We have a customer that rents out crop-spraying and cargo drones, and they want a bare folding quadcopter airframe with its wiring and flight electronics in place. They fit their own motors, tank and battery. Plan on 1,000 frames a year. Renters are rough: they lose anything loose, skip steps and throw the drone in a pickup. So one person must be able to fold it without tools, with no more than 100 N on any handle. It must refuse to arm if an arm isn't locked, and the rental depot must be able to change worn or broken parts.

It carries 50 kg at 95 kg take-off mass, and the arms must stand twice the hover thrust. Aim for 15 kg for the frame. Motors weigh 2.5 kg, clamp on a 50 mm round tube, swing 1.4 m propellers and twist the arm with up to 25 N m; I want 200 mm between propeller tips and no play in the arms. Each draws 70 A steadily and 145 A for 10 s. The 67 V pack (76 V full) weighs 13.5 kg, is 280 by 140 mm in plan, hangs by a 95 mm long lip on each side and plugs downward at the back. The tank hangs on three M6 bolts, two 278 mm apart and one 266 mm ahead of them, reaches 400 mm below its feet and must stay 100 mm off the ground.

Folded, without motors, it has to fit in 1,500 x 750 x 800 mm, so that two go side by side in a truck. The arms should stay put on farm tracks with the motors on. Expect landings with half a g of sideways drift, spray everywhere and a gentle hose-down after work. We need it built for under $1,300, with tooling spread over three years.

---

**What the arms have to carry**

At 95 kg each rotor lifts 95 × 9.81 / 4 = 233 N in hover, so the limit load is 466 N at each arm's end. The propellers set the reach. With tube ends 1,875 mm apart across and 1,678 mm fore and aft, 1.4 m propellers leave 278 mm between tips. That takes arms of 915 mm from hinge to end, and 466 N × 0.915 m = 426 N m at each hinge. This moment governs the frame.

**Folding long arms into half a truck bed**

Arms that fold down would need 915 mm below hinges that stand little over half a metre above the ground. Raising the hinges breaks the 800 mm height limit. The arms therefore fold flat, on upright axes, along the body's sides.

Folded arms from front and rear overlap. Side by side, one pair's hinges must move out by at least a tube's width, 50 mm a side. The lock handles, which reach 674 mm across when folded, would then reach 774 mm. Instead the front arms lie 66 mm above the rear ones, so the 50 mm tubes pass with 16 mm between them. The folded length is 1,322 mm.

**A ring around the tank and battery**

The tank and the battery both pass through the middle, so the body is a ring: 396 by 780 mm outside and 316 mm wide inside. It is made of 6061-T6 box section, 80 x 40 x 2 mm. If an end beam takes the whole twist from the arm at each of its ends, it bends under 466 N × 0.76 m = 354 N m, about 45 MPa at its drilled section. The closed section also carries the cables.

A welded ring would be strong enough, but weld heat moves the hinge seats. The corners are mitred and held by a riveted gusset on one face and the hinge fork's screwed tongue on the other. Plates bonded inside keep the thin section square.

The tank's feet sit 550 mm above the ground, which leaves 150 mm under the tank.

**The hinge: 426 N m through one pin**

Each fork has two cheeks that bear on the pin about 68 mm apart, so each takes 426 / 0.068 = 6.3 kN. The load passes from cheek to bush over 15 mm, which bends the pin with 94 N m. A 12 mm pin in tempered 42CrMo4 sees about 570 MPa against a yield near 750. An 8 mm pin would see almost 1,900.

The pin stands 20 mm beside the tube's axis, so the leads pass it. The arm's root turns on two replaceable PTFE-lined bushes between acetal spacers. The pin is 0.5 mm shorter than the fork, so its end screw draws the cheeks onto the spacers and sets the folding friction.

The fork bears on the side beam 740 mm inboard of the thrust. Its pillar has two M6 screws 62 mm apart, and the pulling one takes 466 × 740 / 62 = 5.6 kN. They screw into a 12 mm block inside the beam, since a 2 mm wall holds only two turns of M6 thread.

**A lock for hurried renters**

Loose pins get lost, and a screwed collar can be left half tight. The lock is an over-centre handle that stays joined to the arm by a link while it folds. Shutting it squeezes a rubber buffer by 1 mm. An estimated 1.2 kN at 37 mm from the hinge gives 44 N m, above the motor's 25 N m, so the arm should not rattle. The handle rests 5.5° past dead centre, and a sprung catch hooks under a keeper on the tube.

A magnet in the handle works a Hall switch in the tube only over the last 2° of closing. The signal board blocks arming until all four switches close.

**Carbon where it saves mass, castings where it saves money**

The arms are bought carbon tubes, 50 x 46 mm. Where the tube leaves its socket, the stress is 466 N × 785 mm / 3,480 mm³ = 105 MPa. Aluminium tubes of the same size would add 1.2 kg to the frame.

Roots and handles are die-cast A380. The forks are vacuum die-cast in AlSi10MnMg and hardened to T6, ordered with a yield of at least 210 MPa, because A380 yields at 160 and the front forks are estimated at 169. Only seats, faces, gaps and bores are machined, on the forks after hardening. Milling 12 such pieces a frame from solid would not fit the price. Two fork castings serve four corners, because each is turned over between front and rear. They need draft throughout, and pockets that keep the walls even.

Flat metal parts are laser-cut, since 1,000 to 8,000 a year do not repay stamping tools. Trays, sockets, clips and covers are injection-moulded.

**Legs that take a drifting landing**

Half a g sideways puts 95 × 4.9 / 4 = 116 N on each foot, about 0.48 m below the beam: some 55 N m at the leg's socket, while the crossbars keep the skids from spreading under the weight. Each skid is one bent 28 x 1.5 mm tube, stressed to about 70 MPa. The glass-filled nylon sockets unscrew, so a bent skid can be changed.

**280 A in all, 70 A through each folding joint**

Four motors draw 280 A steadily and 580 A for 10 s. The blade inlet is rated at 400 A, and 600 A for 30 s. Two 25 mm² leads a pole feed the power board, with two 320 A terminals a pole. There each motor branch has its own 100 A slow fuse. The pack's fuse has to pass 580 A, which would heat a shorted branch's 6 mm² lead by about 50 K a second. The branch fuse is specified to open at that current within about a second, yet to hold 145 A for 10 s. It is soldered, so a blown one means a new board. Motor leads run inside the tubes and past the hinge pins; the front ones then go aft through conduits in the side beams. About 100 mm of slack in each tube covers folding. Single-pole plugs pass every port, so a finished harness can be drawn in or out whole.

**Building and repairing it**

Blocks, ribs and conduits go into the beams first, then rivet nuts, gussets and forks. Tie bar, clips, tank pads, bulkhead and battery guides follow, then the skids. The arms enter their forks complete, and the handles follow. Trays, boards, leads and covers come last. An arm comes off once its leads, handle and pivot pin are out. The tube is bonded to its root, so those two are replaced together.

**Check against the brief**

- 50 kg at 95 kg take-off: to be tested. The frame, payload, pack and motors come to 90.7 kg, which leaves 4.3 kg for propellers and fittings if the 50 kg includes the tank. Balance is the weak spot. A tank centred on its three bolts hangs 154 mm ahead of the rotors' centre, and the pack 140 mm behind it: (50 × 154 - 13.5 × 140) / 95 = 61 mm forward. The front rotors and arms then carry about 7% more than the average.
- Twice hover thrust: to be tested. With an even load the fork is estimated at 158 MPa; the 7% extra in front, 1.07 × 466 = 499 N, takes it to 1.07 × 158 = 169. A380 would yield at 160. The hardened alloy yields at 210 or more, and 210 / 169 = 1.24 leaves about a quarter in hand.
- Frame mass of 15 kg: missed. The parts add up to about 17.2 kg; reinforced corners and the electrics take the excess. Will the buyer accept that?
- Propeller gap: met, 278 mm against 200 with the motors' axes at the tube ends, and still 228 mm with them 40 mm further in. Motor clamp: met, a plain 50 mm tube end.
- No play: to be tested; it rests on the buffer's preload.
- Folded size: met, 1,322 x 674 x 706 mm against 1,500 x 750 x 800.
- Handle force: to be tested, estimated at 75 N. No tools or loose pieces: met for folding and locking, but the strap for rough tracks is a loose piece.
- No arming with an open lock: missed for a handle that is shut with its catch unhooked; otherwise to be tested on each frame. The interlock sees the handle's position, not whether the catch has hooked. The magnet must move onto a longer tail of the catch, so that only a hooked catch closes the switch; the switching distance has to be worked out.
- Staying folded on tracks: missed on hard jolts. The clips let go at about 0.8 g sideways with motors on, so the arms need a strap. Each parking clip needs a catch that snaps shut over the tube and opens by hand, in place of the strap; its strength has to be worked out.
- Battery and tank fit: met for the tank, with 550 - 400 = 150 mm under it against 100. The pack's 280 mm width fits between guides 286 mm apart, and its 95 mm lips between stops 100 mm apart. Its depth isn't shown to fit: it is sure to clear the tie bar and the bulkhead only if the lips' middle sits 12 to 17 mm ahead of the pack's, which the buyer has to confirm before release.
- Motor current: to be tested. The connectors' ratings cover it, with nothing to spare at the arm plugs' steady 70 A; the board's heating is still to be measured, and with it the fuses' hold at 145 A.
- Drifting landing: to be tested. The socket is estimated at 75 MPa against 105 for moist nylon.
- Being thrown in a pickup: not shown. The folded frame has to be drop-tested on its feet, on the arms' ends and on its handles, which stick out furthest sideways.
- Spray and hosing: to be tested. The bays drain and are not sealed, so protection rests on coated boards and sealed signal plugs.
- Depot repair: met for arms, locks, skids and harnesses; new bushes need a press, and a bent ring beam means drilling out rivets.
- Price: not costed. Castings with little machining, laser-cut plates and bought tubes serve it; the forks' alloy and hardening add to it. Before release, quotes for the parts, and for tooling spread over 3,000 frames, must be added up against the $1,300.

The frame has no stop button: pulling the battery cuts the power. So that nobody reaches between turning propellers, the flight controller is set to cut all four motor signals from a stop switch on the pilot's radio. The radio isn't in the model; its switch still has to be guarded against a knock in flight.

**Open points**

The model that follows lacks these changes.
- Before release: the catch magnets.
- Before the clip's mould is ordered: the parking catch.

design.py (build123d, millimetres) builds the pieces and their assembly, and ends with product, the parts list, where each made piece names the folder of its shop programs. Its other words: bodies: what moves as one, the first standing still; joins: how the copies of a body hold; joints: a tree, each at 0 in the pose drawn; after: joints that move first; holds_by: the pair that keeps a setting, or hand, or load; stops: copies that meet at the end of a range; loops: pins that close a linkage; followers: pushed along until they touch; springs: their two ends; cables: drawn only; order: each copy with the way it comes from, and how far; show: about six seconds of the product at work; along: threaded on before the wire is fixed; limbs: a latch, tab or flap that bends as part of its piece; carries: the load of its use; yearly: how many are made in a year; spec: the ratings, loads, sizes and flows of such a product. Part 1 of 3:

FILE: design.py
"""Folding four-arm heavy-lift drone airframe, sold without motors, tank or battery. The nose points to -y."""

from contextlib import suppress
from functools import cache
from math import acos, atan2, cos, degrees, hypot, radians, sin, sqrt, tan

from build123d import *


SIDES = (1, -1)
REAR, FRONT = 1, -1
CORNERS = {"front right": (1, FRONT), "rear right": (1, REAR), "front left": (-1, FRONT), "rear left": (-1, REAR)}
DRAFT, CORE_DRAFT, POCKET_DRAFT, SEAT_DRAFT = 1, 2, 4, 0.6
CLEAR = {3: 3.4, 4: 4.5, 5: 5.5, 6: 6.6}  # ISO 273 clearance holes
PITCH = {3: 0.5, 4: 0.7, 5: 0.8, 6: 1, 8: 1.25}  # ISO 261 coarse threads
NUT_HOLE, NUT_LENGTH, NUT_HEAD = {4: 6, 5: 7}, {4: 10, 5: 12}, 0.5  # flush blind rivet nuts
RIVET_HOLE, RIVET_HEAD, RIVET_LENGTH = 5, (9.5, 1.8), 10  # 4.8 mm blind rivets as set
SPRING_PIN_D, PLATE_PIN, CATCH_PIN = 3, 10, 16  # ISO 8752
WASHERS = {"Pivot washer": (6.4, 18, 1.6), "Handle washer": (6.4, 12, 1.6), "Sealing washer": (4.3, 9, 0.8), "Washer M4": (4.3, 9, 0.8), "Washer M6": (6.4, 12, 1.6)}
INSERT_LENGTH = {3: 4, 4: 6}
LEAD_IN, RUNNING_FIT = 0.4, 0.04
FAR = 900  # reach of cutting bodies

# Body ring: four mitred box beams
RING_X, RING_Z = 198, 548
RING_Y = 390
BEAM_W, BEAM_R = 40, 3
BEAM_H, BEAM_WALL = 80, 2
DECK, KEEL = RING_Z + BEAM_H / 2, RING_Z - BEAM_H / 2
BAY_X, BAY_Y = RING_X - BEAM_W, RING_Y - BEAM_W
BEAM_X, BEAM_Y = RING_X - BEAM_W / 2, RING_Y - BEAM_W / 2
GUSSET_T, GUSSET_EDGE, GUSSET_ROWS, GUSSET_END, GUSSET_SIDE = 3, 7.5, (-5.5, 9.5), (23, 55, 87), (6, 22, 39)  # rivets along the end and side beam
BLOCK_T, BLOCK_GAP, BLOCK_BORE, BLOCK_SCREW_Z, BLOCK_TAP, BLOCK_DRILL = 12, 0.25, 25.3, 31, 16, 19
RIB_T, RIB_AT = 5, 32  # a plate across each beam, so far from the corner
PLATE_PIN_X, PLATE_PIN_SEAT = -6, 9  # clear of the block's threads
GLUE_PORT, CONDUIT_D, CONDUIT_WALL, CONDUIT_OVER = 3, 25, 0.75, 8
TIE_Y, TIE_W, TIE_H, TIE_WALL, TIE_X, TIE_ACCESS = 55, 20, 15, 1.5, 190, 9
PORT_D, GROMMET_BORE, GROMMET_D, GROMMET_LIP, GROMMET_BARB = 25, 19, 30, 2, 1.2
FRONT_PORT = (126, 556)  # x, z

# Arms. Along an arm runs u, from its pivot; w runs across it toward the handle.
PIVOT_X, PIVOT_Y = 234, 254
ARM_STEP = 33  # the front arms lie this far above the ring's middle, the rear arms as far below
ARM_ANGLE, ARM_LENGTH, ARM_OFFSET = 38.5, 915, 20
FOLD = 90 + ARM_ANGLE
TUBE_D, TUBE_WALL, TUBE_SEAT = 50, 2, 25


def uw(u, w, *more):
    """A place on the open arm, in the fork's x and y."""
    a = radians(ARM_ANGLE)
    return (u * cos(a) - w * sin(a), u * sin(a) + w * cos(a), *more)


# Over-centre lock: fork, root, stud and handle form a four-bar
HANDLE_PIVOT, LUG_PIN = (60, 62), (98, 64.5)
PIN_D, LONG_PIN, SHORT_PIN, PIN_FLAT, PIN_FLAT_W = 8, 23, 17, 3, 8
STUD_AF, STUD_LENGTH, STUD_END, STUD_M, STUD_TAP, STUD_DRILL, STUD_RUNOUT = 6, 72, 11, 4, 9, 12, 1.2
# The stud is turned in the long pin until the root just meets its stop at dead centre; the link screw then clamps it against turning.
STUD_FREE = 3  # thread left open, for 1.5 mm of setting each way
SHORT_PIN_HOLE = STUD_M + 0.2
LINK = STUD_LENGTH + STUD_FREE + 2 * PIN_FLAT
LINK_ANGLE, SQUEEZE = -3.5, 0.2  # shut 5.5 degrees past dead centre; on the way the arm goes so many degrees further, up to its metal stop
BUFFER, BUFFER_U, BUFFER_SQUEEZE = (8, 32, 5), 37, 1  # 90 Shore A: about 1.2 kN, which is 44 N m on the arm and 75 N at the handle with friction
STOP_GAP, STOP_Z = 0.15, 17.5  # a land at each end of the buffer
HANDLE_PIN = (LUG_PIN[0] + LINK * cos(radians(LINK_ANGLE)), LUG_PIN[1] + LINK * sin(radians(LINK_ANGLE)))
HANDLE_REACH = hypot(HANDLE_PIN[0] - HANDLE_PIVOT[0], HANDLE_PIN[1] - HANDLE_PIVOT[1])
HANDLE_ANGLE = degrees(atan2(HANDLE_PIN[1] - HANDLE_PIVOT[1], HANDLE_PIN[0] - HANDLE_PIVOT[0]))
HANDLE_BORE, HUB_D, HUB_Z = 6.05, 14, 27.3
SHOULDER, SHOULDER_END, SHOULDER_BOSS_D = 70, 9.5, 12  # ISO 7379, 6 x M5
HANDLE_SIDE = [(-12, 22), (14, 22), (104, 8.7), (160, 8.7), (166, 11), (182, 11)]  # x, half height
HANDLE_ROOM = [(-14, 18.8), (14, 18.8), (104, 4.4), (149.5, 4.4), (151, 4.1), (184, 4.1)]
HANDLE_TIP = [(164, 0), (168, 2.5), (178, 2.5)]
HANDLE_ROOF = 4.8
HANDLE_PLAN = [(-8.7, 0), (-7.5, -7.5, 6), (128, -7.5, 3), (131, -17), (147, -17), (149, -5), (161, -5, 3), *HANDLE_TIP, (177.9, 6.5, 1.5),
               (160, 8, 20), (119, 8, 30), (52, 15.5, 30), (16, 15.5, 20), (-7.5, 8, 6)]
HANDLE_FLOOR = [(-16, 20), (9, 20), (10, 10.5), (17, 12.5), (52, 12.5), (109, 5.8), (110, 20), (138.5, 20), (139.5, HANDLE_ROOF), (149, HANDLE_ROOF),
                (150, 20), (167.5, 20), (168.5, 2), (186, 2)]

# Safety catch, about its pin in the handle: a sprung hook under a keeper on the tube, freed by the button on the handle's back
CATCH_X, CATCH_T, CATCH_BORE, CATCH_SWING, CATCH_TAIL = 157, 6, 3.2, 15, 17
CATCH_SPRING, CATCH_SPRING_X, SPIGOT = {"wire": 0.5, "outer": 5, "active_coils": 4.5, "free_length": 11.5, "fitted_length": 9}, -11, (3.7, 1.5)
CATCH_SEAT = HANDLE_ROOF - CATCH_SPRING["fitted_length"]
CATCH_HORN = (HANDLE_ROOF - CATCH_TAIL * sin(radians(CATCH_SWING))) / cos(radians(CATCH_SWING))
CATCH_HOOK = [(-7, -7, 1.5), (-5.4, -12.4, 1), (-2, -12.4), (0.2, -10.2), (0.2, -9.8), (-1.9, -9.8), (-1.9, -6, 2), (3.5, -3.5, 3)]
CATCH_PLAN = [(-CATCH_TAIL, CATCH_HORN), (-CATCH_TAIL, -7, 1.5), *CATCH_HOOK, (8, 5, 2), (8, 10.5, 1.5), (-7.8, 9.5, 1),
              (-7.8, CATCH_SEAT), (-14.2, CATCH_SEAT), (-14.6, CATCH_HORN)]
KEEPER_U, KEEPER_BORE = 219.7, 3.2
KEEPER = [(4, 0), (4, 1), (2.5, 1), (2.5, 4.8), (4.5, 4.8), (4.5, 5.2), (2.9, 6.8)]  # radius, height
MAGNET_D, MAGNET_H, MAGNET_HOLE, MAGNET_AT = 6, 4, 6.1, (136, -9.5, -4.3)
SENSOR, SENSOR_END, SENSOR_PITCH = (40, 8, 8), 5, 20
SENSOR_R = sqrt((TUBE_D / 2 - TUBE_WALL) ** 2 - (SENSOR[1] / 2) ** 2)

# Fold pivot. The pin is shorter than the fork, so that its screw draws the cheeks onto the spacers: set to 2 N m of friction.
PIVOT_D, BUSH_D, BUSH_LENGTH, BUSH_SINK = 12, 14, 15, 1.5  # ISO 3547 bushes, pressed in below the root's faces
SLEEVE_LENGTH, SLEEVE_SHORT, SLEEVE_AF, SLEEVE_HEAD, SLEEVE_M, SLEEVE_TAP, SLEEVE_DRILL = 77.5, 0.5, 17, 3.5, 6, 12, 48
SPACER_T = 1
SPACER_PLAN = [(-11, -11, 10), (69.3, -11, 2), (69.3, 15, 2), (4, 28, 10), (-11, 20, 6)]  # u, w

# Arm root: x is u, y is measured from the tube's axis
ROOT_Z, ROOT_W, ROOT_FACE_END, ROOT_POCKET_Z = 28, 32, 69.4, 23
EYE_R, EYE_Z = 14, 10  # from this height the pivot boss flares into an eye round each bush
EYE_Y = -ARM_OFFSET - EYE_R
ROOT_PLAN = [(-EYE_R - 0.6, 0), (0.4 - EYE_R, EYE_Y, EYE_R), (3, EYE_Y, 12), (8, -ROOT_W, 10), (72, -ROOT_W), (72, ROOT_W), (18, ROOT_W), (0.4 - EYE_R, 5, 8)]
ROOT_SECTION = [(-34, 28.4), (0, 29.2), (14, 28.8), (34, 25.4)]  # y, half height as cast
ROOT_POCKETS, ROOT_WALL_X, ROOT_PAD = [(23, 34.5), (39.5, 56.5), (60, 69)], 19, (9, 34)  # the pad bears the buffer
BARREL_D, BARREL_END, RING_D, RING_W = 58, 130, 61, 8
BOND_GAP, BORE_STOCK, PASSAGE_D = 0.1, 0.3, 36
LINER_D, LINER_FLANGE, LINER_LENGTH, LINER_WALL, LINER_NOSE = 49.6, 1, 10, 1.4, 0.6
TUBE_START = TUBE_SEAT + LINER_FLANGE
COLLAR_RIBS, COLLAR_W, COLLAR_R = [(70, 75.5), (79, 84.5)], 33, 13
LUG_R, LUG_BASE, LUG_SLOT = 8, 13, 9
PIVOT_BOSS_D, PIVOT_CORE, CHEEK_CORE = 22, (13.2, 11.2), 11.2
ROOT_RIVET_X, RIVET_BOSS_D, RIVET_BOSS_Y = 49, 11, 29

# Corner fork, drawn for the rear right corner about the pivot
FORK_Z, CHEEK_Z, CHEEK_CAST_Z = (SLEEVE_LENGTH + SLEEVE_SHORT) / 2, 33, 27
GAP_Z = ROOT_Z + SPACER_T + 0.06
SEAT_X, SEAT_Z = RING_X - PIVOT_X, ARM_STEP - BEAM_H / 2
FORK_PARTING, FLANGE_CAST_X, FLANGE_X = SEAT_Z + 0.6, SEAT_X - 1.2, SEAT_X + 5
FORK_Y0, FORK_Y1 = -28, RING_Y - PIVOT_Y
FORK_PLAN = [(FLANGE_CAST_X, FORK_Y0), (-9.5, FORK_Y0, 12), uw(68, -16, 6), uw(68, 70, 10),
             (-7, 97, 10), (FLANGE_X + 3, FORK_Y1), (FLANGE_CAST_X, FORK_Y1)]
FORK_STEP = [(FLANGE_X, 87, 2), uw(48, 50, 4), uw(100, 50), (40, 150), (FLANGE_X, 150)]
FORK_WEDGE = [(FLANGE_X, 66, 1), (4.5, 64, 1.5), (FLANGE_X, 82, 2)]  # it leaves two ribs that meet over the web's end
FORK_FIELD = [(FLANGE_X, -24), (-9.5, -24), uw(63.5, -12.8), uw(63.5, 46.5), uw(39, 46.5), (FLANGE_X, 62.5)]
FORK_RIB, FORK_RIBS_W, FORK_RIBS_U, FORK_BOSS_D = 3.2, (2, 17, 32, 47), (20, 41), 22
FORK_RIM = [(FLANGE_X - 1, 133), (FLANGE_X - 1, 127), (-12.5, 91), (-10, 92.5)]
BUFFER_W = ARM_OFFSET + ROOT_W + BUFFER[2] - BUFFER_SQUEEZE
STOP_W = ARM_OFFSET + ROOT_W + STOP_GAP
WEB_END = uw(43, STOP_W)
WEB_PLAN = [(FLANGE_X - 1, 63.3), uw(37.4, STOP_W), WEB_END, (WEB_END[0], 69.4), (FLANGE_X - 1, 70)]
WEB_FOOT, WEB_FILLET = [(66, 17), (68, 17), (68, GAP_Z), (61, GAP_Z)], 2  # y, z: the web widens toward each cheek
GAP_X, GAP_Y, LUG_GAP_X, GAP_R = FLANGE_X + 3, 61, 0.5, 10.5  # reach of the milled gap between the cheeks
GAP_FILLET = 2  # between the web's milled end and each cheek
TONGUE_PLAN = [(FLANGE_X - 2, 51), (FLANGE_X - 2, FORK_Y1), (-132, FORK_Y1, 6), (-132, 98, 6), (-108, 98, 8), (-80, 70, 8), (-80, 51, 6)]
TONGUE_SLOPE = [(-70, -FORK_Z), (-86, -24), (-134, -16)]  # x, z
TONGUE_FLOOR, TONGUE_WALL, TONGUE_RIBS_Y, TONGUE_RIBS_X = 5, 3.5, (78, 99.75), (-68, -106)
TONGUE_SCREWS = [(-56, 66), (-56, 92), (-80, 107), (-80, 126.5), (-96, 107), (-96, 126.5), (-122, 126.5)]
FLANGE_SCREWS = [(42, 2), (76, 2)]  # y, z
PILLAR_X, PILLAR_Y, PILLAR_SCREW_Y, PILLAR_TOP = -13, (-60.5, -15), -29, SEAT_Z + BEAM_H - 1
PILLAR_FLOOR, PILLAR_KNEE, PILLAR_TAPER, PILLAR_HEEL, SPOT_D = SEAT_X + 7.5, -2, (40, -24), -27, 12.5
PILLAR_CHANNELS, PILLAR_PAD = [(-36.5, -20.5, -27, PILLAR_FLOOR), (-54.5, -41, -24, FLANGE_X)], 24  # y, y, foot, floor at the screws
KNEE_TOE_R, KNEE_TOE_Y, KNEE_TIE = 12, -13, (-10, -3, -18, 0)  # the tie joins the knee's toe to the pivot boss
GAP_STEPS = [(-FAR, PILLAR_X + 0.3), (PILLAR_Y[1] + 0.3, GAP_X)]
WINDOW_Y, WINDOW_Z, WINDOW_D, WINDOW_BORE, WINDOW_LIP = 24, 14, 22, 16, 25.5  # cable way

# Parking clip: a ribbed C about the folded tube, whose outer jaw springs over it
CLIP_Y, CLIP_W, CLIP_R, CLIP_BORE, CLIP_WALL, CLIP_RIB = 155, 20, 33.5, 50.4, 2.1, 1.6
CLIP_X = RING_X - PIVOT_X - ARM_OFFSET
CLIP_SADDLE = [(CLIP_X + 1, 5), (-2, 5), (-2, -25.1), (9, -25.1), (17, -28.5, 2), (17, -36, 2), (-12, -36), (CLIP_X + 1, -44)]
CLIP_FIELD = [(CLIP_X + 3.4, 2.9), (-2, 2.9), (-2, -27.4), (8.5, -27.4), (14.9, -30), (14.9, -33.9), (-12, -33.9), (CLIP_X + 3.4, -41.4)]
CLIP_RIBS = range(-94, 100, 21)
JAW = [(-40, 0), (-2, 0), (-2, 22.7), (11.5, 22.7), (17, 26.4), (17, 40), (-40, 40)]  # its barb stands 2.3 over the tube
JAW_NOTCH, JAW_ROOT = [(-40, 4.6), (-28.7, 4.6, 1.5), (-25.8, 13.9, 1.5), (-40, 21.5)], (-26.2, 7)  # the notch leaves the spring
CLIP_FOOT, CLIP_SCREW_Z, CLIP_SCREW_Y = (3.2, 52, 54), -20, 19

# Landing gear
LEG_D, BEND_R, SPLAY, RAKE = 28, 100, 14.5, 28
LEG_WALL, BAR_WALL = 1.5, 1.2
FOOT_X, FOOT_Y, FOOT_D, FOOT_LENGTH, FOOT_GROOVES, FOOT_GROOVE_R, FOOT_GRIP = 294, 318, 47, 76, (-21, -7, 7, 21), 2.5, 0.6
SKID_Y, LEG_Y, LEG_RISE = -13, 258, (KEEL - FOOT_D / 2) / cos(radians(SPLAY))
LEG_X = FOOT_X - LEG_RISE * sin(radians(SPLAY))
ARCH, ARCH_Y, RAMP = 114, 122, 45
BAR_D, BAR_RISE, BAR_START = 22, 61, 17
TEE_WALL, TEE_LENGTH, TEE_REACH, TEE_GAP, TEE_BOSS_D = 3.5, 52, 46, 0.4, 10.5
TEE_SCREWS = [(0, 18.5, 45), (35, 14.2, 35)]  # along the crossbar, height of the boss, length
TEE_ANGLE = degrees(acos(sin(radians(RAMP)) * sin(radians(SPLAY))))
ALONG_SKID = Plane((0, 0, 0), x_dir=(0, 0, -1), z_dir=(cos(radians(TEE_ANGLE)), sin(radians(TEE_ANGLE)), 0))
ALONG_BAR = Plane((0, 0, 0), x_dir=(0, 0, -1), z_dir=(1, 0, 0))
TEE_X, TEE_Y = FOOT_X - BAR_RISE * sin(radians(SPLAY)), ARCH_Y + (ARCH - BAR_RISE) / tan(radians(RAMP))
SOCKET_DEPTH, SOCKET_WALL, SOCKET_FLOOR, SOCKET_RIB, SOCKET_PLAY = 70, 2.5, 2, 2.6, 0.15
SOCKET_FLANGE, SOCKET_T, SOCKET_R = [(-21, -25, 8), (-7, -40, 5), (28, -39, 5), (28, 30, 8), (13, 52, 4), (-9, 51, 5), (-21, 17, 8)], (5.4, 3.6), 1.5
SOCKET_RAMP = (-3, 12)  # y: the flange is thicker where three of its screws pull
SOCKET_SCREWS, SOCKET_WEB, SOCKET_WEB_TURN, SOCKET_LAND = [(-3, -33), (21, -33), (22.8, -8), (-3, 44)], 36, 16, 26.5
LEG_SEAT, LEG_BOLT, LEG_BOLT_GRIP, LEG_BOLT_PAD = 15, 58, 17.3, 8
SOCKET_AXIS = Plane(Rot(0, -SPLAY, 0) * Rot(RAKE + 180, 0, 0))
LEG_WAY = SOCKET_AXIS.z_dir
LEG_BOLT_PLACE = SOCKET_AXIS.location * Pos(0, 0, LEG_BOLT) * Rot(0, 90, 0)

# Bay. Heights are measured from the deck.
BULKHEAD_Y, BULKHEAD_T, BULKHEAD_X, BULKHEAD_TOP, BULKHEAD_FOOT, BULKHEAD_SEAM = 218, 2, 142, 11, -198, -67
WING_Z, WING_LENGTH, WING_SCREWS, WING_SCREW_Y = (-62, -8), 28, (-18, -54), 199
SHIM = WASHERS["Washer M4"][2]
WING_X = BAY_X - SHIM  # it slides in freely; washers fill the gap
SLOT_ROWS, SLOT_X, SLOT_H, SLOT_SKEW = (-18, -56, -94, -132, -173), (14, 106), 13, 9
GUIDE_Y, GUIDE_LENGTH, GUIDE_IN, GUIDE_OUT, GUIDE_T, GUIDE_DROP, GUIDE_SCREW = 126, 110, 15, 18, 4, 18, (10, 36)
GUIDE_STOP, GUIDE_EYE, STRAP = (3.5, 7), (6, 14), (28, 3)  # end stops, and an eye for the battery's 25 mm strap
PAD_Y, PAD_Z, PAD_SIZE, PAD_T, PAD_REACH, PAD_SHELF, PAD_RIB_X, PAD_SCREW, PAD_BOLT = -65, RING_Z - 8, 56, 4, 32, 8, 10, 20, 19

# Covers, from the deck. A facet is (x, y, z, heading from the nose, rise of its normal), and is mirrored in x.
COVER_WALL, CREASE_R, RIM_Z, SKIRT_Z = 2, 4, 1.4, -58
COVER_SIDE = (RING_X, 0, 0, 90, DRAFT)
HOOD = [COVER_SIDE, (0, -320, 69, 0, 82.5), (173, -320, 69, 75, 63), (84, -570, 22, 25, 36), (74, -599, SKIRT_Z, 25, 3),
        (0, -620, SKIRT_Z, 0, 20), (0, -290, 73, 180, 60), (0, -220, 0, 180, 2)]
HOOD_SCOOP = [(0, -570, 22, 180, -77.5), (144, -535, 30, 90, -38)]
SPINE_TOP = 78.5
SPINE = [(0, -365, 79, 0, 82.5), (0, -560, 54, 0, 55), (0, -648, SKIRT_Z, 0, 24), (78, -365, 79, 78, 39), (47, -648, SKIRT_Z, 61, 10),
         (0, -325, 69, 180, 62), (0, 0, SPINE_TOP, 0, 90)]
SPINE_GROOVE = [(41, -613, 17, 248, -45), (41, -613, 17, 88, -18)]
SPINE_STEP = [(0, -365, 77, 180, -82.5), (29, 0, 77, 90, -30), (0, -398, 73, 0, -20)]
SPINE_SEAMS, SEAM = [(-375, 75.7), (-402, 74.1)], (54, 2, 0.5)  # y, z; length, width, depth
EAR = [(0, 0, 78, 0, 90), (179, 0, 78, 90, 30), (151, 0, 78, -90, 10), (0, -322, 78, 0, 65), (0, -294, 78, 180, 35), (0, 0, 44, 0, -90)]
HOOD_BAYS = [[(143, 0, 0, 90, -DRAFT), (0, -316, 0, 0, -3)], [(0, -358, 0, 0, -4), (66, -358, 0, 49, -3), (130, 0, 0, 90, -DRAFT)]]
HOOD_RIM = [(-RING_Y - 2, RIM_Z), (-396, -40), (-440, SKIRT_Z)]  # y, z
HOOD_TAB_Y, HOOD_TAB = -211, (18, 20, 4)
HOOD_SCREWS_Y, HOOD_SCREW_Z = (-456, -520), -37
TAIL = [COVER_SIDE, (0, 185, 0, 0, 3), (0, 205, 59, 0, 21), (0, 205, 59, 0, 42), (0, 0, 82, 0, 90), (0, 278, 82, 180, 63), (0, RING_Y, 0, 180, DRAFT)]
TAIL_BAYS = [[(143, 0, 0, 90, -DRAFT), (0, 268, 82, 180, -6), (140, 256, 82, 155, -6)],
             [(78, 0, 46, 90, -25), (0, 278, 46, 180, -20), (0, 0, 40, 0, -90)],
             [(0, 285, 66, 0, -63), (86, 285, 66, 57, -47)]]
HUMP = [(0, 220, 0, 0, DRAFT), (0, 0, 46, 0, 90), (77, 0, 46, 90, 61), (152, 0, 0, 90, DRAFT), (0, 300, 0, 180, DRAFT)]
APRON_X, APRON_Z = 136, -34
POST_X, POST_Y, POST_D, POST_BASE, POST_TOP, POST_TAPER, POST_R, POST_CAP = 171, 247, 45, 66, 706 - DECK, 5, 8, 18
WELLS, WELL_D, WELL_FLOOR = [(BEAM_X, 292), (70, BEAM_Y)], 10, 3
GASKET_T, GASKET_W, GASKET_Y, FRONT_GASKET = 2, 5, 186, (130, 8, -359)
NOSE_W, NOSE_H, NOSE_D, NOSE_TOP, NOSE_WALL, NOSE_CELLS = 79, 66, 25, -46, 2.6, (3, 2)
NOSE_TAB, NOSE_SCREW = (60, 13, 4), (22, 7)

# Trays and electrics, from the deck
TRAY_WALL, TRAY_NOSE_Y = 2.2, -618
FRONT_TRAY_PLAN = [(194.6, -RING_Y + 0.5, 4), (194.6, -536, 6), (66, -595, 6), (50, TRAY_NOSE_Y, 6)]
FRONT_TRAY_TOP = [(-396, -2), (-436, -30)]  # y, z
FRONT_TRAY_SCREWS, FRONT_TRAY_BACK, FRONT_TRAY_PAD = [(184, -9), (184, -25), (78, -9)], 4.3, (1.9, 2.8, 5)
FRONT_TRAY_RIB_X = 88
REAR_TRAY, REAR_TRAY_Y, REAR_TRAY_EAR = (308, 122, 76), 288, (20, 46, 3)
REAR_TRAY_SCREWS = [(167, 254), (30, 359)]
DRAIN_D, FRONT_DRAINS, REAR_DRAINS = 4, [(170, -410), (40, -595)], [(135, REAR_TRAY_Y)]
BOSS_H, PANEL_R = 7, 3
BATTERY_VOLTS, FULL_VOLTS, STEADY_AMPS = 67, 75.6, 70
POWER_BOARD, POWER_HOLES, POWER_Y = (150, 96, 3.2), (138, 84), 286
POWER_Z = -REAR_TRAY[2] + TRAY_WALL + BOSS_H
MOTOR_SOCKET, MOTOR_PLUG, MOTOR_SOCKET_AT = (22, 28, 15), (12, 18), (64, 16)
TERMINAL, TERMINAL_X, TERMINAL_M, LUG = (19, 19, 13), (14, 34.5), 8, (16, 36, 3)
TERMINAL_PINS, TERMINAL_PITCH, TERMINAL_HOLE = 7, 2.54, 1.6
FUSE, FUSE_Y = (14, 30, 10), 28  # one to a motor, behind the terminals
POLE_X, POLE_HOLE, PLUG_GRIP = 57, 5.2, 0.02
POLES = {"plus": (-7, 9), "minus": (7, 10.5)}  # y in the socket, and the bore that keys the plug
AUX_AT, DATA_AT = (52, -40), (-52, -40)
SIGNAL_BOARD, SIGNAL_HOLES, SIGNAL_Y = (150, 56, 1.6), (140, 46), -490
SIGNAL_Z = SKIRT_Z + TRAY_WALL + BOSS_H
SIGNAL_SOCKET = {2: (8.4, 7), 3: (8.4, 9), 4: (8.4, 11), 6: (12.8, 9.8), 8: (12.8, 11.8)}  # JST JWPF, by the number of pins
SIGNAL_SOCKET_H, SIGNAL_PLUG_Z, SIGNAL_WALL = 14, (4, 24), 0.8
SIGNAL_ROW_X, SIGNAL_ROW_Y, SERVICE_X = (8, 24, 40, 56), 19, (-52, -16, 16, 52)
ARM_PINS, SERVICE_PINS = (2, 3, 2, 3), (3, 8, 4, 6)  # motor, lock; receiver, controller, throttles, power module
PLATE, PLATE_Y, PLATE_HOLES, PLATE_SCREW_Y = (170, 72, 2), -401, (90, 11), 24.5
CONTROLLER, POWER_MODULE, RECEIVER, MODULE_X, MODULE_Y = (72, 46, 18), (36, 48, 14), (30, 44, 12), 64, -11
INLET_Y, INLET_Z, INLET_BASE, INLET_BLOCK, INLET_TAIL, INLET_SCREW_X, INLET_BLADES = 243, 46, (98, 30, 7), (56, 24, 21), (46, 16, 14), 40, 12
INLET_FLANGE, INLET_R, INLET_GASKET_T, INLET_SQUEEZE = (104, 36, 3), 8, 3, 0.9
INLET_SEAL_Z = INLET_SQUEEZE - INLET_GASKET_T - COVER_WALL
INLET_SEAT_Z = INLET_SEAL_Z - INLET_FLANGE[2]
BRACKET_T, BRACKET_FOOT, BRACKET_SCREW_Z = 2, -30, SLOT_ROWS[0]  # a driver reaches its screws through the bulkhead's slots
BRACKET_HOLE = 4.1  # close, so that the inlet cannot sink from its seal
BUNG_U, BUNG_T, BUNG_D, BUNG_HOLE, ARM_PLUG = 861, 10, 47.6, (26.5, 13.5, 2), (28, 15, 34)
SLACK_WAVES, SLACK_STEP, SLACK_SWAY = 11, 52, 15  # the leads snake in the tube: 100 mm of slack; folding takes 52, drawing the plug out 55
LOOP_U, LOOP_R, LOOP_Z = 265, 12, -12  # the Hall switch's lead turns back in a loop beside the others, which gives it slack for the fold
MOTOR_LEAD, SIGNAL_LEAD, BATTERY_LEAD = 6, 2.5, 9.5  # diameters, sleeves included

UP = (Align.CENTER, Align.CENTER, Align.MIN)
DOWN = (Align.CENTER, Align.CENTER, Align.MAX)
ACROSS = Plane((0, 0, 0), x_dir=(1, 0, 0), z_dir=(0, 1, 0))
CUT, KEEP = Mode.SUBTRACT, Mode.INTERSECT


# ---------------------------------------------------------------- features
def plan(points):
    """A polygon; a third number rounds that corner."""
    clockwise = sum(a[0] * b[1] - a[1] * b[0] for a, b in zip(points, [*points[1:], points[0]])) < 0
    with BuildSketch() as sketch:
        Polygon(*[p[:2] for p in (points[::-1] if clockwise else points)], align=None)
        for x, y, r in (p for p in points if len(p) == 3):
            fillet(sketch.vertices().sort_by_distance((x, y, 0))[0], r)
    face = sketch.face()
    return Sketch([face if face.normal_at().Z > 0 else -face])


def oblong(x0, x1, y0, y1, *r):
    return plan([(x0, y0, *r), (x1, y0, *r), (x1, y1, *r), (x0, y1, *r)])


def disc(d, x=0, y=0):
    with BuildSketch() as sketch:
        with Locations((x, y)):
            Circle(d / 2)
    return sketch.sketch


def about_x(half):
    return [*half, *[(p[0], -p[1], *p[2:]) for p in reversed(half)]]


def about_y(half):
    return [*half, *[(-p[0], *p[1:]) for p in reversed(half)]]


def prism(sketch, start, end, draft=0, plane=Plane.XY):
    """The sketch, extruded from start to end along the plane's normal; it narrows by the draft."""
    height = abs(end - start)
    with BuildPart() as body:
        for face in sketch.faces():
            extrude(face if face.normal_at().Z > 0 else -face, height, taper=draft)
    solids = [s if end > start else s.mirror(Plane.XY) for s in body.solids()]
    return Part([s.moved(plane.location * Pos(0, 0, start)) for s in solids])


def parted(sketch, low, high, draft=DRAFT, plane=Plane.XY, parting=0):
    """A prism with draft both ways from a parting plane."""
    with BuildPart() as body:
        for end in (low, high):
            add(prism(sketch, parting, end, draft, plane))
    return body.part


def pockets(field, ribs, start, end, draft, r, least=25):
    """The drafted pockets that the ribs leave in a field, with round corners. One under the least area stays filled."""
    with BuildSketch() as cells:
        add(field)
        for rib in ribs:
            add(rib, mode=CUT)
    solids = []
    for cell in cells.faces().filter_by(lambda face: face.area > least):
        pocket = prism(cell, start, end, draft).solid()
        corners = [e for e in pocket.edges() if e.bounding_box().size.Z > 1]
        with suppress(ValueError):  # a very short wall takes no fillet
            pocket = pocket.fillet(r, corners)
        solids.append(pocket)
    return solids


def hole(place, d, depth, sink=0, point=0):
    """What a drill takes out below a place, with its countersink and its point."""
    r = d / 2
    mouth = [(r + sink, 0), (r, -sink)] if sink else [(r, 0)]
    return turned([(0, 0), *mouth, (r, -depth), (0, -depth - point)]).moved(place)


def turned(profile, plane=Plane.XY):
    """A profile of (radius, height), revolved about the plane's normal."""
    with BuildPart() as body:
        revolve(plan(profile).moved(Plane.XZ.location), Axis.Z)
    return body.part.moved(plane.location)


def tapped(place, m, depth, drilled):
    core = (m - PITCH[m]) / 2
    return turned([(0, 0), (m / 2, 0), (m / 2, -depth), (core, -depth), (core, -drilled), (0, -drilled - core * tan(radians(31)))]).moved(place)


def sleeve(d, bore, length, align):
    with BuildPart() as part:
        Cylinder(d / 2, length, align=align)
        Hole(bore / 2)
    return part.part


def facing(point, normal):
    return Plane(tuple(point), z_dir=tuple(normal)).location


def faceted(facets, inset, r, both=True):
    """A convex body under its facets, each moved in by inset, with creases of radius r."""
    planes = []
    for x, y, z, heading, rise in facets:
        h, e = radians(heading), radians(rise)
        for s in SIDES if both and heading % 180 else (1,):
            planes.append(Plane((s * x, y, z), z_dir=(s * cos(e) * sin(h), -cos(e) * cos(h), sin(e))).offset(-inset))
    with BuildPart() as body:
        Box(FAR / 2, 2 * FAR, FAR / 3)
        for plane in planes:
            split(bisect_by=plane, keep=Keep.BOTTOM)
        creases = [e for e in body.edges() if sum(abs(p.to_local_coords(e.center()).Z) < 1e-4 for p in planes) > 1]
        fillet(creases, r)
    return body.part


def crown(facets, inset, both=True):
    return faceted(facets, inset, CREASE_R - inset, both)


def hollow(facets, inset, both=True):
    return faceted(facets, -inset, CREASE_R - COVER_WALL + inset, both)


def mirrored(part):
    with BuildPart() as other:
        add(part.mirror(Plane.YZ))
    return other.part


def four(spacing, y=0):
    return [(sx * spacing[0] / 2, y + sy * spacing[1] / 2) for sx in SIDES for sy in SIDES]


# ---------------------------------------------------------------- places
def at_fork(corner, x, y, z):
    sx, sy = corner
    return (sx * (PIVOT_X + x), sy * (PIVOT_Y + y), RING_Z + sy * (z - ARM_STEP))


def way(corner, x, y, z=0):
    sx, sy = corner
    return (sx * x, sy * y, sy * z)


def at_arm(corner, u, w, z=0):
    return at_fork(corner, *uw(u, w), z)


def arm_place(corner, u=0, w=0, angle=0):
    frame = Plane(at_arm(corner, u, w), x_dir=way(corner, *uw(1, 0)), z_dir=(0, 0, corner[0] * corner[1]))
    return frame.location * Rot(0, 0, angle)


def in_handle(corner, x, y=0, z=0):
    return arm_place(corner, *HANDLE_PIVOT, HANDLE_ANGLE) * Pos(x, y, z * corner[0] * corner[1])


def on_tube(corner, u, height=0):
    """A place on the tube's side under the handle, with x along the arm."""
    return arm_place(corner, u, ARM_OFFSET + TUBE_D / 2 + height) * ACROSS.location


def on_gusset(corner, x, y):
    sx, sy = corner
    return (sx * (BEAM_X - x), sy * (BEAM_Y - y), RING_Z + sy * BEAM_H / 2)


def upright(corner, point, height, up=1):
    return Pos(0, 0, height) * facing(at_arm(corner, *point), (0, 0, up))


def skid_place(sx):
    return Pos(0, SKID_Y) * Rot(0, 0, 90 - 90 * sx) * Pos(FOOT_X, 0, FOOT_D / 2) * Rot(0, -SPLAY, 0)


def socket_place(corner):
    sx, sy = corner
    return Pos(sx * LEG_X, SKID_Y + sy * LEG_Y, KEEL) * Rot(0, 0, 90 - 90 * sy)


def socket_thickness(y):
    return SOCKET_T[y > SOCKET_RAMP[0]]


def tee_place(corner):
    sx, sy = corner
    origin = (skid_place(sx) * Pos(0, sx * sy * TEE_Y, BAR_RISE)).position
    uphill = (skid_place(sx) * Pos(0, sx * sy * ARCH_Y, ARCH)).position - origin
    return Plane(origin, x_dir=(-sx, 0, 0), z_dir=Vector(-sx, 0, 0).cross(uphill)).location


def clip_place(corner):
    sx, sy = corner
    return Plane((sx * (PIVOT_X + ARM_OFFSET), -sy * CLIP_Y, RING_Z - sy * ARM_STEP), x_dir=(sx, 0, 0), z_dir=(0, sx * sy, 0)).location


def across_beam(x, y, outward, toward_end, thickness):
    """A plate that stands in a beam, against its outer wall."""
    return Plane((x, y, RING_Z), x_dir=outward, z_dir=toward_end).location * Pos(BLOCK_GAP, 0, -thickness / 2)


ALL = list(CORNERS.values())
ON_DECK = Pos(0, 0, DECK)
FLIP = Rot(180, 0, 0)
PAD_PLACES = [Plane((x, y, PAD_Z), x_dir=(-ny, nx, 0), z_dir=(nx, ny, 0)).location
              for x, y, nx, ny in ((BAY_X, PAD_Y, -1, 0), (-BAY_X, PAD_Y, 1, 0), (0, -BAY_Y, 0, 1))]
GUIDE_PLACES = [Pos(s * BAY_X, GUIDE_Y, DECK) * Rot(0, 0, 90 - 90 * s) for s in SIDES]
GUSSET_PLACES = [Plane(on_gusset(c, 0, 0), x_dir=way(c, -1, 0), z_dir=(0, 0, c[0] * c[1])).location * Pos(0, 0, min(c[0], 0) * GUSSET_T) for c in ALL]
GUSSET_HOLES = [*[(d, row) for d in GUSSET_END for row in GUSSET_ROWS], *[(row, d) for d in GUSSET_SIDE for row in GUSSET_ROWS if d > row]]
GUSSET_RIVETS = [facing(on_gusset(c, *at), way(c, 0, 0, 1)) for c in ALL for at in GUSSET_HOLES]
BLOCK_Y = PIVOT_Y + PILLAR_SCREW_Y
BLOCK_PLACES = [across_beam(sx * BEAM_X, sy * BLOCK_Y, (sx, 0, 0), (0, sy, 0), BLOCK_T) for sx, sy in ALL]
RIB_PLACES = [*[across_beam(sx * BEAM_X, sy * (BEAM_Y - RIB_AT), (sx, 0, 0), (0, sy, 0), RIB_T) for sx, sy in ALL],
              *[across_beam(sx * (BEAM_X - RIB_AT), sy * BEAM_Y, (0, sy, 0), (sx, 0, 0), RIB_T) for sx, sy in ALL]]
PLATE_PINS = [p * facing((PLATE_PIN_X, s * BEAM_H / 2, t / 2), (0, s, 0)) for plates, t in ((BLOCK_PLACES, BLOCK_T), (RIB_PLACES, RIB_T)) for p in plates for s in SIDES]
GLUE_PORTS = [p * facing((s * BEAM_W / 2 - BLOCK_GAP, 0, t / 2), (s, 0, 0)) for plates, t in ((BLOCK_PLACES, BLOCK_T), (RIB_PLACES, RIB_T)) for p in plates for s in SIDES]
PILLAR_SCREWS = [(PILLAR_SCREW_Y, ARM_STEP + s * BLOCK_SCREW_Z) for s in SIDES]
PILLAR_PLACES = [facing(at_fork(c, SEAT_X, y, z), way(c, 1, 0)) for c in ALL for y, z in PILLAR_SCREWS]
NOSE_PLACE = Pos(0, TRAY_NOSE_Y, SKIRT_Z) * Rot(90 + SEAT_DRAFT, 0, 0) * Pos(0, NOSE_TOP - SKIRT_Z, 0)
NOSE_SCREWS = [NOSE_PLACE * Pos(s * NOSE_SCREW[0], NOSE_SCREW[1], 0) for s in SIDES]
HOOD_SCREWS = [facing((s * (RING_X - HOOD_SCREW_Z * tan(radians(DRAFT))), y, HOOD_SCREW_Z), (s, 0, tan(radians(DRAFT)))) for s in SIDES for y in HOOD_SCREWS_Y]
HOOD_INSERTS = [p * Pos(0, 0, -COVER_WALL - 0.25) for p in HOOD_SCREWS]
ARM_PORTS = [facing(at_fork(c, SEAT_X, WINDOW_Y, WINDOW_Z), way(c, 1, 0)) for c in ALL]
TRAY_PORTS = [*[facing(at_fork((s, end), SEAT_X - BEAM_W, WINDOW_Y, WINDOW_Z), (-s, 0, 0)) for end in (REAR, FRONT) for s in SIDES],
              *[facing((s * FRONT_PORT[0], face * BEAM_W / 2 - BEAM_Y, FRONT_PORT[1]), (0, face, 0)) for face in SIDES for s in SIDES]]
POWER_TOP = ON_DECK * Pos(0, POWER_Y, POWER_Z + POWER_BOARD[2])
SIGNAL_TOP = ON_DECK * Pos(0, SIGNAL_Y, SIGNAL_Z + SIGNAL_BOARD[2])
PLATE_TOP = ON_DECK * Pos(0, PLATE_Y, PLATE[2])
MOTOR_SOCKETS = [POWER_TOP * Pos(sx * MOTOR_SOCKET_AT[0], sy * MOTOR_SOCKET_AT[1]) * Rot(0, 0, 90 - 90 * sx) for sx, sy in ALL]
TERMINALS = [POWER_TOP * Pos(s * x, 0) for s in SIDES for x in TERMINAL_X]
FUSES = [p * Pos(0, FUSE_Y) for p in TERMINALS]
SIGNAL_SOCKETS = [*[(pins, SIGNAL_TOP * Pos(s * x, -SIGNAL_ROW_Y)) for s in SIDES for x, pins in zip(SIGNAL_ROW_X, ARM_PINS)],
                  *[(pins, SIGNAL_TOP * Pos(x, SIGNAL_ROW_Y)) for x, pins in zip(SERVICE_X, SERVICE_PINS)], (4, POWER_TOP * Pos(*AUX_AT)), (2, POWER_TOP * Pos(*DATA_AT))]
INLET_PLACE = ON_DECK * Pos(0, INLET_Y, INLET_Z)
BRACKET_PLACE = INLET_PLACE * Pos(0, 0, INLET_SEAT_Z) * FLIP
TRAY_FRONT = Pos(0, REAR_TRAY_Y - REAR_TRAY[1] / 2, REAR_TRAY_EAR[2]) * Rot(90 + DRAFT, 0, 0)
BRACKET_SCREWS = [TRAY_FRONT * Pos(s * INLET_SCREW_X, BRACKET_SCREW_Z - REAR_TRAY_EAR[2]) for s in SIDES]

# Screws into the ring's rivet nuts: (what it holds, thread, length, place on the beam's face, grip)
RING_SCREWS = [
    *[("fork", 5, 16, facing(at_fork(c, x, y, SEAT_Z), way(c, 0, 0, -1)), TONGUE_FLOOR) for c in ALL for x, y in TONGUE_SCREWS],
    *[("fork", 5, 16, facing(at_fork(c, SEAT_X, y, z), way(c, 1, 0)), FLANGE_X - SEAT_X) for c in ALL for y, z in FLANGE_SCREWS],
    *[("socket", 4, 16, socket_place(c) * Pos(c[0] * c[1] * x, y) * FLIP, socket_thickness(y) + SHIM) for c in ALL for x, y in SOCKET_SCREWS],
    *[("tie", 4, 12, Pos(s * BEAM_X, TIE_Y, KEEL) * FLIP, TIE_WALL) for s in SIDES],
    *[("clip", 4, 12, clip_place(c) * facing((CLIP_X, CLIP_SCREW_Z, s * CLIP_SCREW_Y), (1, 0, 0)), CLIP_FOOT[0] - CLIP_SCREW_Y * tan(radians(SEAT_DRAFT)))
      for c in ALL for s in SIDES],
    *[("pad", 4, 12, p * Pos(x, y), PAD_T) for p in PAD_PLACES for x, y in four((2 * PAD_SCREW, 2 * PAD_SCREW))],
    *[("guide", 4, 12, p * Pos(GUIDE_SCREW[0], s * GUIDE_SCREW[1]), GUIDE_T) for p in GUIDE_PLACES for s in SIDES],
    *[("bulkhead", 4, 12, facing((s * BAY_X, WING_SCREW_Y, DECK + z), (-s, 0, 0)), BULKHEAD_T + SHIM) for s in SIDES for z in WING_SCREWS],
    *[("front tray", 4, 12, facing((x, -RING_Y, DECK + z), (0, -1, 0)), FRONT_TRAY_BACK - (z - SKIRT_Z - TRAY_WALL) * tan(radians(SEAT_DRAFT)))
      for x, z in about_y(FRONT_TRAY_SCREWS)],
    *[("plate", 4, 12, Pos(x, y, DECK), PLATE[2]) for x, y in four(PLATE_HOLES, PLATE_Y + PLATE_SCREW_Y)],
    *[("rear tray", 4, 12, Pos(x, y, DECK), REAR_TRAY_EAR[2]) for x, y in about_y(REAR_TRAY_SCREWS)],
    *[("cover", 4, 12, Pos(x, y, DECK), WELL_FLOOR) for x, y in about_y(WELLS)],
    *[("cover", 4, 12, Pos(s * BEAM_X, HOOD_TAB_Y, DECK), HOOD_TAB[2]) for s in SIDES],
]

# Every fastener: (piece, what it holds, place). Threads in metal that have no locknut take threadlocker.
HARDWARE = [
    *[(f"Rivet nut M{m}", "ring", p) for _, m, _, p, _ in RING_SCREWS],
    *[(f"{'Cap' if m == 5 else 'Button'} screw M{m}x{length}", job, p * Pos(0, 0, grip)) for job, m, length, p, grip in RING_SCREWS],
    *[(f"Button screw M4x{length}" if s > 0 else "Locknut M4", "tee", tee_place(c) * Pos(x, 0) * Rot(90 - 90 * s * c[0] * c[1], 0, 0) * Pos(0, 0, h))
      for s in SIDES for c in ALL for x, h, length in TEE_SCREWS],
    *[(name, "leg", Pos(socket_place(c).position) * Pos(c[0] * LEG_WAY.X * LEG_BOLT, c[1] * LEG_WAY.Y * LEG_BOLT, LEG_WAY.Z * LEG_BOLT)
       * Rot(0, c[0] * (90 * s - SPLAY), 0) * Pos(0, 0, LEG_BOLT_GRIP)) for name, s in (("Button screw M4x45", -1), ("Locknut M4", 1)) for c in ALL],
    *[("Washer M4", job, p * Pos(0, 0, grip - SHIM if job == "socket" else 0)) for job, _, _, p, grip in RING_SCREWS if job in ("socket", "bulkhead")],
    *[("Gusset rivet", "gusset", p * Pos(0, 0, GUSSET_T)) for p in GUSSET_RIVETS],
    *[("Plate pin", "beam", p) for p in PLATE_PINS],
    *[("Root rivet", corner, arm_place(c, ROOT_RIVET_X, ARM_OFFSET) * facing((0, s * RIVET_BOSS_Y, 0), (0, s, 0))) for corner, c in CORNERS.items() for s in SIDES],
    *[("Pivot bush", corner, upright(c, (0, 0), s * (ROOT_Z - BUSH_SINK), s)) for corner, c in CORNERS.items() for s in SIDES],
    *[("Catch pin", corner, facing(in_handle(c, CATCH_X, 0, CATCH_PIN / 2).position, (0, 0, 1))) for corner, c in CORNERS.items()],
    *[("Button screw M3x16", corner, on_tube(c, KEEPER_U, KEEPER[-1][1])) for corner, c in CORNERS.items()],
    *[("Button screw M3x8", corner, on_tube(c, KEEPER_U - SENSOR_PITCH)) for corner, c in CORNERS.items()],
    *[("Pivot washer", "pivot", upright(c, (0, 0), -FORK_Z, -1)) for c in ALL],
    *[("Pivot screw", "pivot", upright(c, (0, 0), -FORK_Z - WASHERS["Pivot washer"][2], -1)) for c in ALL],
    *[("Handle bolt", "handle", upright(c, HANDLE_PIVOT, c[1] * SHOULDER / 2, c[1])) for c in ALL],  # the other arm folds past its head
    *[("Locknut M5", "handle", upright(c, HANDLE_PIVOT, -c[1] * SHOULDER / 2, -c[1])) for c in ALL],
    *[("Handle washer", corner, upright(c, HANDLE_PIVOT, s * (GAP_Z - WASHERS["Handle washer"][2]), s)) for corner, c in CORNERS.items() for s in SIDES],
    *[("Link screw", corner, arm_place(c, *HANDLE_PIN, LINK_ANGLE) * facing((PIN_FLAT, 0, 0), (1, 0, 0))) for corner, c in CORNERS.items()],
    *[("Button screw M3x12", "nose", ON_DECK * p * Pos(0, 0, NOSE_TAB[2])) for p in NOSE_SCREWS],
    *[("Locknut M3", "nose", ON_DECK * p * Pos(0, 0, -TRAY_WALL) * FLIP) for p in NOSE_SCREWS],
    *[("Insert M3", "tray", ON_DECK * p) for p in HOOD_INSERTS],
    *[("Insert M3", "tray", ON_DECK * Pos(x, y, SIGNAL_Z)) for x, y in four(SIGNAL_HOLES, SIGNAL_Y)],
    *[("Insert M4", "tray", ON_DECK * Pos(x, y, POWER_Z)) for x, y in four(POWER_HOLES, POWER_Y)],
    *[("Button screw M3x8", "cover", ON_DECK * p) for p in HOOD_SCREWS],
    *[("Button screw M3x6", "board", SIGNAL_TOP * Pos(x, y)) for x, y in four(SIGNAL_HOLES)],
    *[("Button screw M4x8", "board", POWER_TOP * Pos(x, y)) for x, y in four(POWER_HOLES)],
    *[("Terminal screw", "lug", p * Pos(0, 0, TERMINAL[2] + LUG[2])) for p in TERMINALS],
    *[(name, "inlet", INLET_PLACE * Pos(s * INLET_SCREW_X, 0, INLET_BASE[2] + z))
      for name, z in (("Sealing washer", 0), ("Button screw M4x25", WASHERS["Sealing washer"][2])) for s in SIDES],
    *[("Locknut M4", "inlet", BRACKET_PLACE * Pos(s * INLET_SCREW_X, 0, BRACKET_T)) for s in SIDES],
    *[("Button screw M4x12", "bracket", ON_DECK * p * Pos(0, 0, BRACKET_T)) for p in BRACKET_SCREWS],
    *[("Locknut M4", "bracket", ON_DECK * p * Pos(0, 0, -TRAY_WALL) * FLIP) for p in BRACKET_SCREWS],
    *[(name, "fork", p * Pos(0, 0, PILLAR_FLOOR - SEAT_X + z)) for name, z in (("Washer M6", 0), ("Cap screw M6x25", WASHERS["Washer M6"][2])) for p in PILLAR_PLACES],
]


def places(piece):
    return [p for name, _, p in HARDWARE if name == piece]


def signal_places(pins):
    return [p for n, p in SIGNAL_SOCKETS if n == pins]


# ---------------------------------------------------------------- body ring
# Each beam lies along its own x, with its outer face toward +y: (place, half length)
BEAMS = {"right": (Pos(BEAM_X, 0, RING_Z) * Rot(0, 0, -90), RING_Y), "left": (Pos(-BEAM_X, 0, RING_Z) * Rot(0, 0, 90), RING_Y),
         "front": (Pos(0, -BEAM_Y, RING_Z) * Rot(0, 0, 180), RING_X), "rear": (Pos(0, BEAM_Y, RING_Z), RING_X)}


def beam_holes(which):
    """(place, diameter, countersink) of the holes in one beam."""
    place, half = BEAMS[which]
    holes = [*[(p, NUT_HOLE[m], NUT_HEAD) for _, m, _, p, _ in RING_SCREWS], *[(p, CLEAR[6], 0) for p in PILLAR_PLACES],
             *[(p, RIVET_HOLE, 0) for p in GUSSET_RIVETS], *[(p, SPRING_PIN_D, 0) for p in PLATE_PINS], *[(p, GLUE_PORT, 0) for p in GLUE_PORTS],
             *[(p, WINDOW_D, 0) for p in ARM_PORTS], *[(p, PORT_D, 0) for p in TRAY_PORTS]]
    holes = [(place.inverse() * p, d, sink) for p, d, sink in holes]
    return [(p, d, sink) for p, d, sink in holes if abs(p.position.Y) < BEAM_W / 2 + 0.1 and abs(p.position.X) < half - BEAM_W / 2 + p.position.Y]


def box_section(w, h, wall, r):
    with BuildSketch() as section:
        RectangleRounded(w, h, r)
        RectangleRounded(w - 2 * wall, h - 2 * wall, r - wall, mode=CUT)
    return section.sketch

def beam(which):
    half = BEAMS[which][1]
    with BuildPart() as part:
        add(prism(box_section(BEAM_W, BEAM_H, BEAM_WALL, BEAM_R), -half - 1, half + 1, plane=Plane.YZ))
        for s in SIDES:
            split(bisect_by=Plane((s * half, BEAM_W / 2, 0), z_dir=(s, -1, 0)), keep=Keep.BOTTOM)
        add([hole(p, d, BEAM_WALL + 0.1, sink) for p, d, sink in beam_holes(which)], mode=CUT)
    return part.part


def make_right_beam():
    return beam("right")


def make_left_beam():
    return beam("left")


def make_front_beam():
    return beam("front")


def make_rear_beam():
    return beam("rear")


def gusset_outline():
    outer, inner = GUSSET_ROWS[0] - GUSSET_EDGE, GUSSET_ROWS[1] + GUSSET_EDGE
    end, side = GUSSET_END[-1] + GUSSET_EDGE, GUSSET_SIDE[-1] + GUSSET_EDGE
    with BuildSketch() as flat:
        add(plan([(outer, outer, 6), (end, outer, 6), (end, inner, 6), (GUSSET_END[0], GUSSET_END[0] - 2, 16), (inner, side, 6), (outer, side, 6)]))
        with Locations(*GUSSET_HOLES):
            Circle(RIVET_HOLE / 2, mode=CUT)
    return flat.sketch


def make_corner_gusset():
    """Its rivets fill their holes, so the corner cannot slip. The worst takes 1.25 of its 6 kN at twice the hover thrust."""
    with BuildPart() as part:
        extrude(gusset_outline(), GUSSET_T)
    return part.part


def block_outline():
    with BuildSketch() as flat:
        RectangleRounded(BEAM_W - 2 * (BEAM_WALL + BLOCK_GAP), BEAM_H - 2 * (BEAM_WALL + BLOCK_GAP), 1.5)
        Circle(BLOCK_BORE / 2, mode=CUT)
    return flat.sketch


def block_threads():
    return [facing((BEAM_W / 2 - BEAM_WALL - BLOCK_GAP, s * BLOCK_SCREW_Z, BLOCK_T / 2), (1, 0, 0)) for s in SIDES]


def pin_seats(thickness):
    return [facing((PLATE_PIN_X, s * (BEAM_H / 2 - BEAM_WALL - BLOCK_GAP), thickness / 2), (0, s, 0)) for s in SIDES]


def beam_plate(thickness):
    """Two spring pins locate it dry in the beam. Epoxy is then injected at one port until it shows at the other."""
    with BuildPart() as part:
        extrude(block_outline(), thickness)
        add([hole(p, SPRING_PIN_D, PLATE_PIN_SEAT, point=0.3 * SPRING_PIN_D) for p in pin_seats(thickness)], mode=CUT)
    return part.part


def make_beam_block():
    """It takes the pillar's screws and keeps the thin box square."""
    with BuildPart() as part:
        add(beam_plate(BLOCK_T))
        add([tapped(p, 6, BLOCK_TAP, BLOCK_DRILL) for p in block_threads()], mode=CUT)
    return part.part


def make_beam_rib():
    return beam_plate(RIB_T)


def make_conduit():
    """It lines both blocks of a side beam, and holds a draw cord from port to port."""
    return sleeve(CONDUIT_D, CONDUIT_D - 2 * CONDUIT_WALL, 2 * (BLOCK_Y + CONDUIT_OVER) + BLOCK_T, Align.CENTER)


def make_tie_bar():
    with BuildPart() as part:
        add(prism(box_section(TIE_W, TIE_H, TIE_WALL, TIE_WALL + 0.5), -TIE_X, TIE_X, plane=Plane.YZ))
        with Locations((BEAM_X, 0), (-BEAM_X, 0)):
            Hole(CLEAR[4] / 2)
            Cylinder(TIE_ACCESS / 2, TIE_H, align=DOWN, mode=CUT)  # the screw's head passes the lower wall
    return part.part


# ---------------------------------------------------------------- fold hinge
@cache
def fork_casting():
    ribs = [plan([uw(u, w + s * FORK_RIB / 2) for u, s in ((-FAR, -1), (FAR, -1), (FAR, 1), (-FAR, 1))]) for w in FORK_RIBS_W]
    ribs += [plan([uw(u + s * FORK_RIB / 2, w) for w, s in ((-FAR, -1), (-FAR, 1), (FAR, 1), (FAR, -1))]) for u in FORK_RIBS_U]
    t = TONGUE_WALL / 2
    with BuildSketch() as tongue_field:
        add(plan(TONGUE_PLAN))
        offset(amount=-TONGUE_WALL)
    tongue_ribs = [*[oblong(-FAR, 0, y - t, y + t) for y in TONGUE_RIBS_Y], *[oblong(x - t, x + t, TONGUE_RIBS_Y[-1], FAR) for x in TONGUE_RIBS_X]]
    with BuildPart() as part:
        # The tongue reaches under the mitre of the two beams.
        add(prism(plan(TONGUE_PLAN), FORK_PARTING, -FORK_Z, DRAFT))
        add(parted(plan(FORK_PLAN), -FORK_Z, FORK_Z, parting=FORK_PARTING))
        add(pockets(tongue_field.sketch, tongue_ribs, -FORK_Z, SEAT_Z - TONGUE_FLOOR, CORE_DRAFT, 1.5), mode=CUT)
        add(prism(plan([*TONGUE_SLOPE, (TONGUE_SLOPE[-1][0], -FORK_Z)]), -FAR, FAR, plane=Plane.XZ), mode=CUT)
        # Two ribbed cheeks, and between them the web whose end carries buffer and stop
        for s in SIDES:
            add([prism(plan(recess), s * FORK_Z, s * CHEEK_Z, POCKET_DRAFT) for recess in (FORK_STEP, FORK_WEDGE)], mode=CUT)
            solid = [disc(FORK_BOSS_D), oblong(*KNEE_TIE)] if s > 0 else [disc(FORK_BOSS_D)]
            add(pockets(plan(FORK_FIELD), [*ribs, *solid], s * FORK_Z, s * CHEEK_Z, POCKET_DRAFT, 1, least=45), mode=CUT)
            add(prism(disc(CHEEK_CORE), s * FORK_Z, s * CHEEK_CAST_Z, CORE_DRAFT), mode=CUT)
            add(prism(disc(SHOULDER_BOSS_D, *uw(*HANDLE_PIVOT)), s * CHEEK_Z, s * SHOULDER / 2, POCKET_DRAFT))
            add(prism(plan(FORK_RIM), s * CHEEK_Z, s * (CHEEK_Z + FORK_RIB), POCKET_DRAFT))
        add(fork_mouth(), mode=CUT)
        add(fork_web())
        fillet([e for e in part.edges(Select.NEW) if e.center().X > FLANGE_X + 1], WEB_FILLET)
        add([fork_pillar(), fork_knee()])
        add([prism(oblong(floor + 0.3, PILLAR_X + 1, a, b, 1), PILLAR_TOP, CHEEK_Z - 2, SEAT_DRAFT) for a, b, _, floor in PILLAR_CHANNELS], mode=CUT)
        add(prism(oblong(FLANGE_X - 1, PILLAR_X - 2.5, PILLAR_CHANNELS[0][0] - 8, PILLAR_Y[1] + 2, 1.5), -FORK_Z, 1.5 - CHEEK_Z, POCKET_DRAFT), mode=CUT)
    return part.part


def fork_web():
    with BuildPart() as seat:
        add(prism(oblong(0, FORK_Y1, -STOP_Z, STOP_Z), WEB_END[0] + 0.3, FLANGE_X, CORE_DRAFT, Plane.YZ))
        split(bisect_by=Plane((*uw(0, BUFFER_W), 0), z_dir=(*uw(0, -1), 0)))
    with BuildPart() as web:
        add(prism(plan(WEB_PLAN), -GAP_Z, GAP_Z))
        add([prism(plan([(y, s * z) for y, z in WEB_FOOT]), FLANGE_X - 1, WEB_END[0], DRAFT, Plane.YZ) for s in SIDES])
        split(bisect_by=Plane((*uw(0, STOP_W), 0), z_dir=(*uw(0, 1), 0)))
        add(seat.part, mode=CUT)
    return web.part


def fork_knee():
    """It carries the pillar's inner wall forward, and runs out into the cheek."""
    (_, tip), lean, wall = PILLAR_TAPER, 0.9, PILLAR_CHANNELS[0][1]
    toe, foot = PILLAR_KNEE + KNEE_TOE_R, FORK_Z - 0.1
    with BuildPart() as knee:
        add(prism(plan([(tip, wall), (toe, wall), (toe, KNEE_TOE_Y), (tip, PILLAR_Y[1] - lean)]), CHEEK_Z, PILLAR_TOP, SEAT_DRAFT))
        add(prism(plan([(tip, CHEEK_Z), (toe, CHEEK_Z), (toe, foot), (PILLAR_KNEE, foot, KNEE_TOE_R), (tip, PILLAR_TOP - 4)]), -FAR, FAR, plane=Plane.XZ), mode=KEEP)
        add(prism(plan(FORK_PLAN), FORK_PARTING, PILLAR_TOP, DRAFT), mode=KEEP)
    return knee.part


def fork_pillar():
    (y0, y1), (knee, tip), lean = PILLAR_Y, PILLAR_TAPER, 0.4
    with BuildPart() as pillar:
        add(parted(plan([(FLANGE_CAST_X + 0.1, y0), (PILLAR_X, y0 + lean), (PILLAR_X, y1 - lean), (FLANGE_CAST_X + 0.1, y1)]),
                   -FORK_Z, PILLAR_TOP, SEAT_DRAFT, parting=FORK_PARTING))
        add(prism(plan([(PILLAR_X, knee), (PILLAR_X, PILLAR_TOP), (tip, PILLAR_TOP)]), -FAR, FAR, plane=Plane.XZ), mode=CUT)
        add(prism(plan([(y0, -FORK_Z), (FORK_Y0 - 1, -FORK_Z), (y0, PILLAR_HEEL)]), -FAR, FAR, plane=Plane.YZ), mode=CUT)
        add(pillar_channels(), mode=CUT)
    return pillar.part
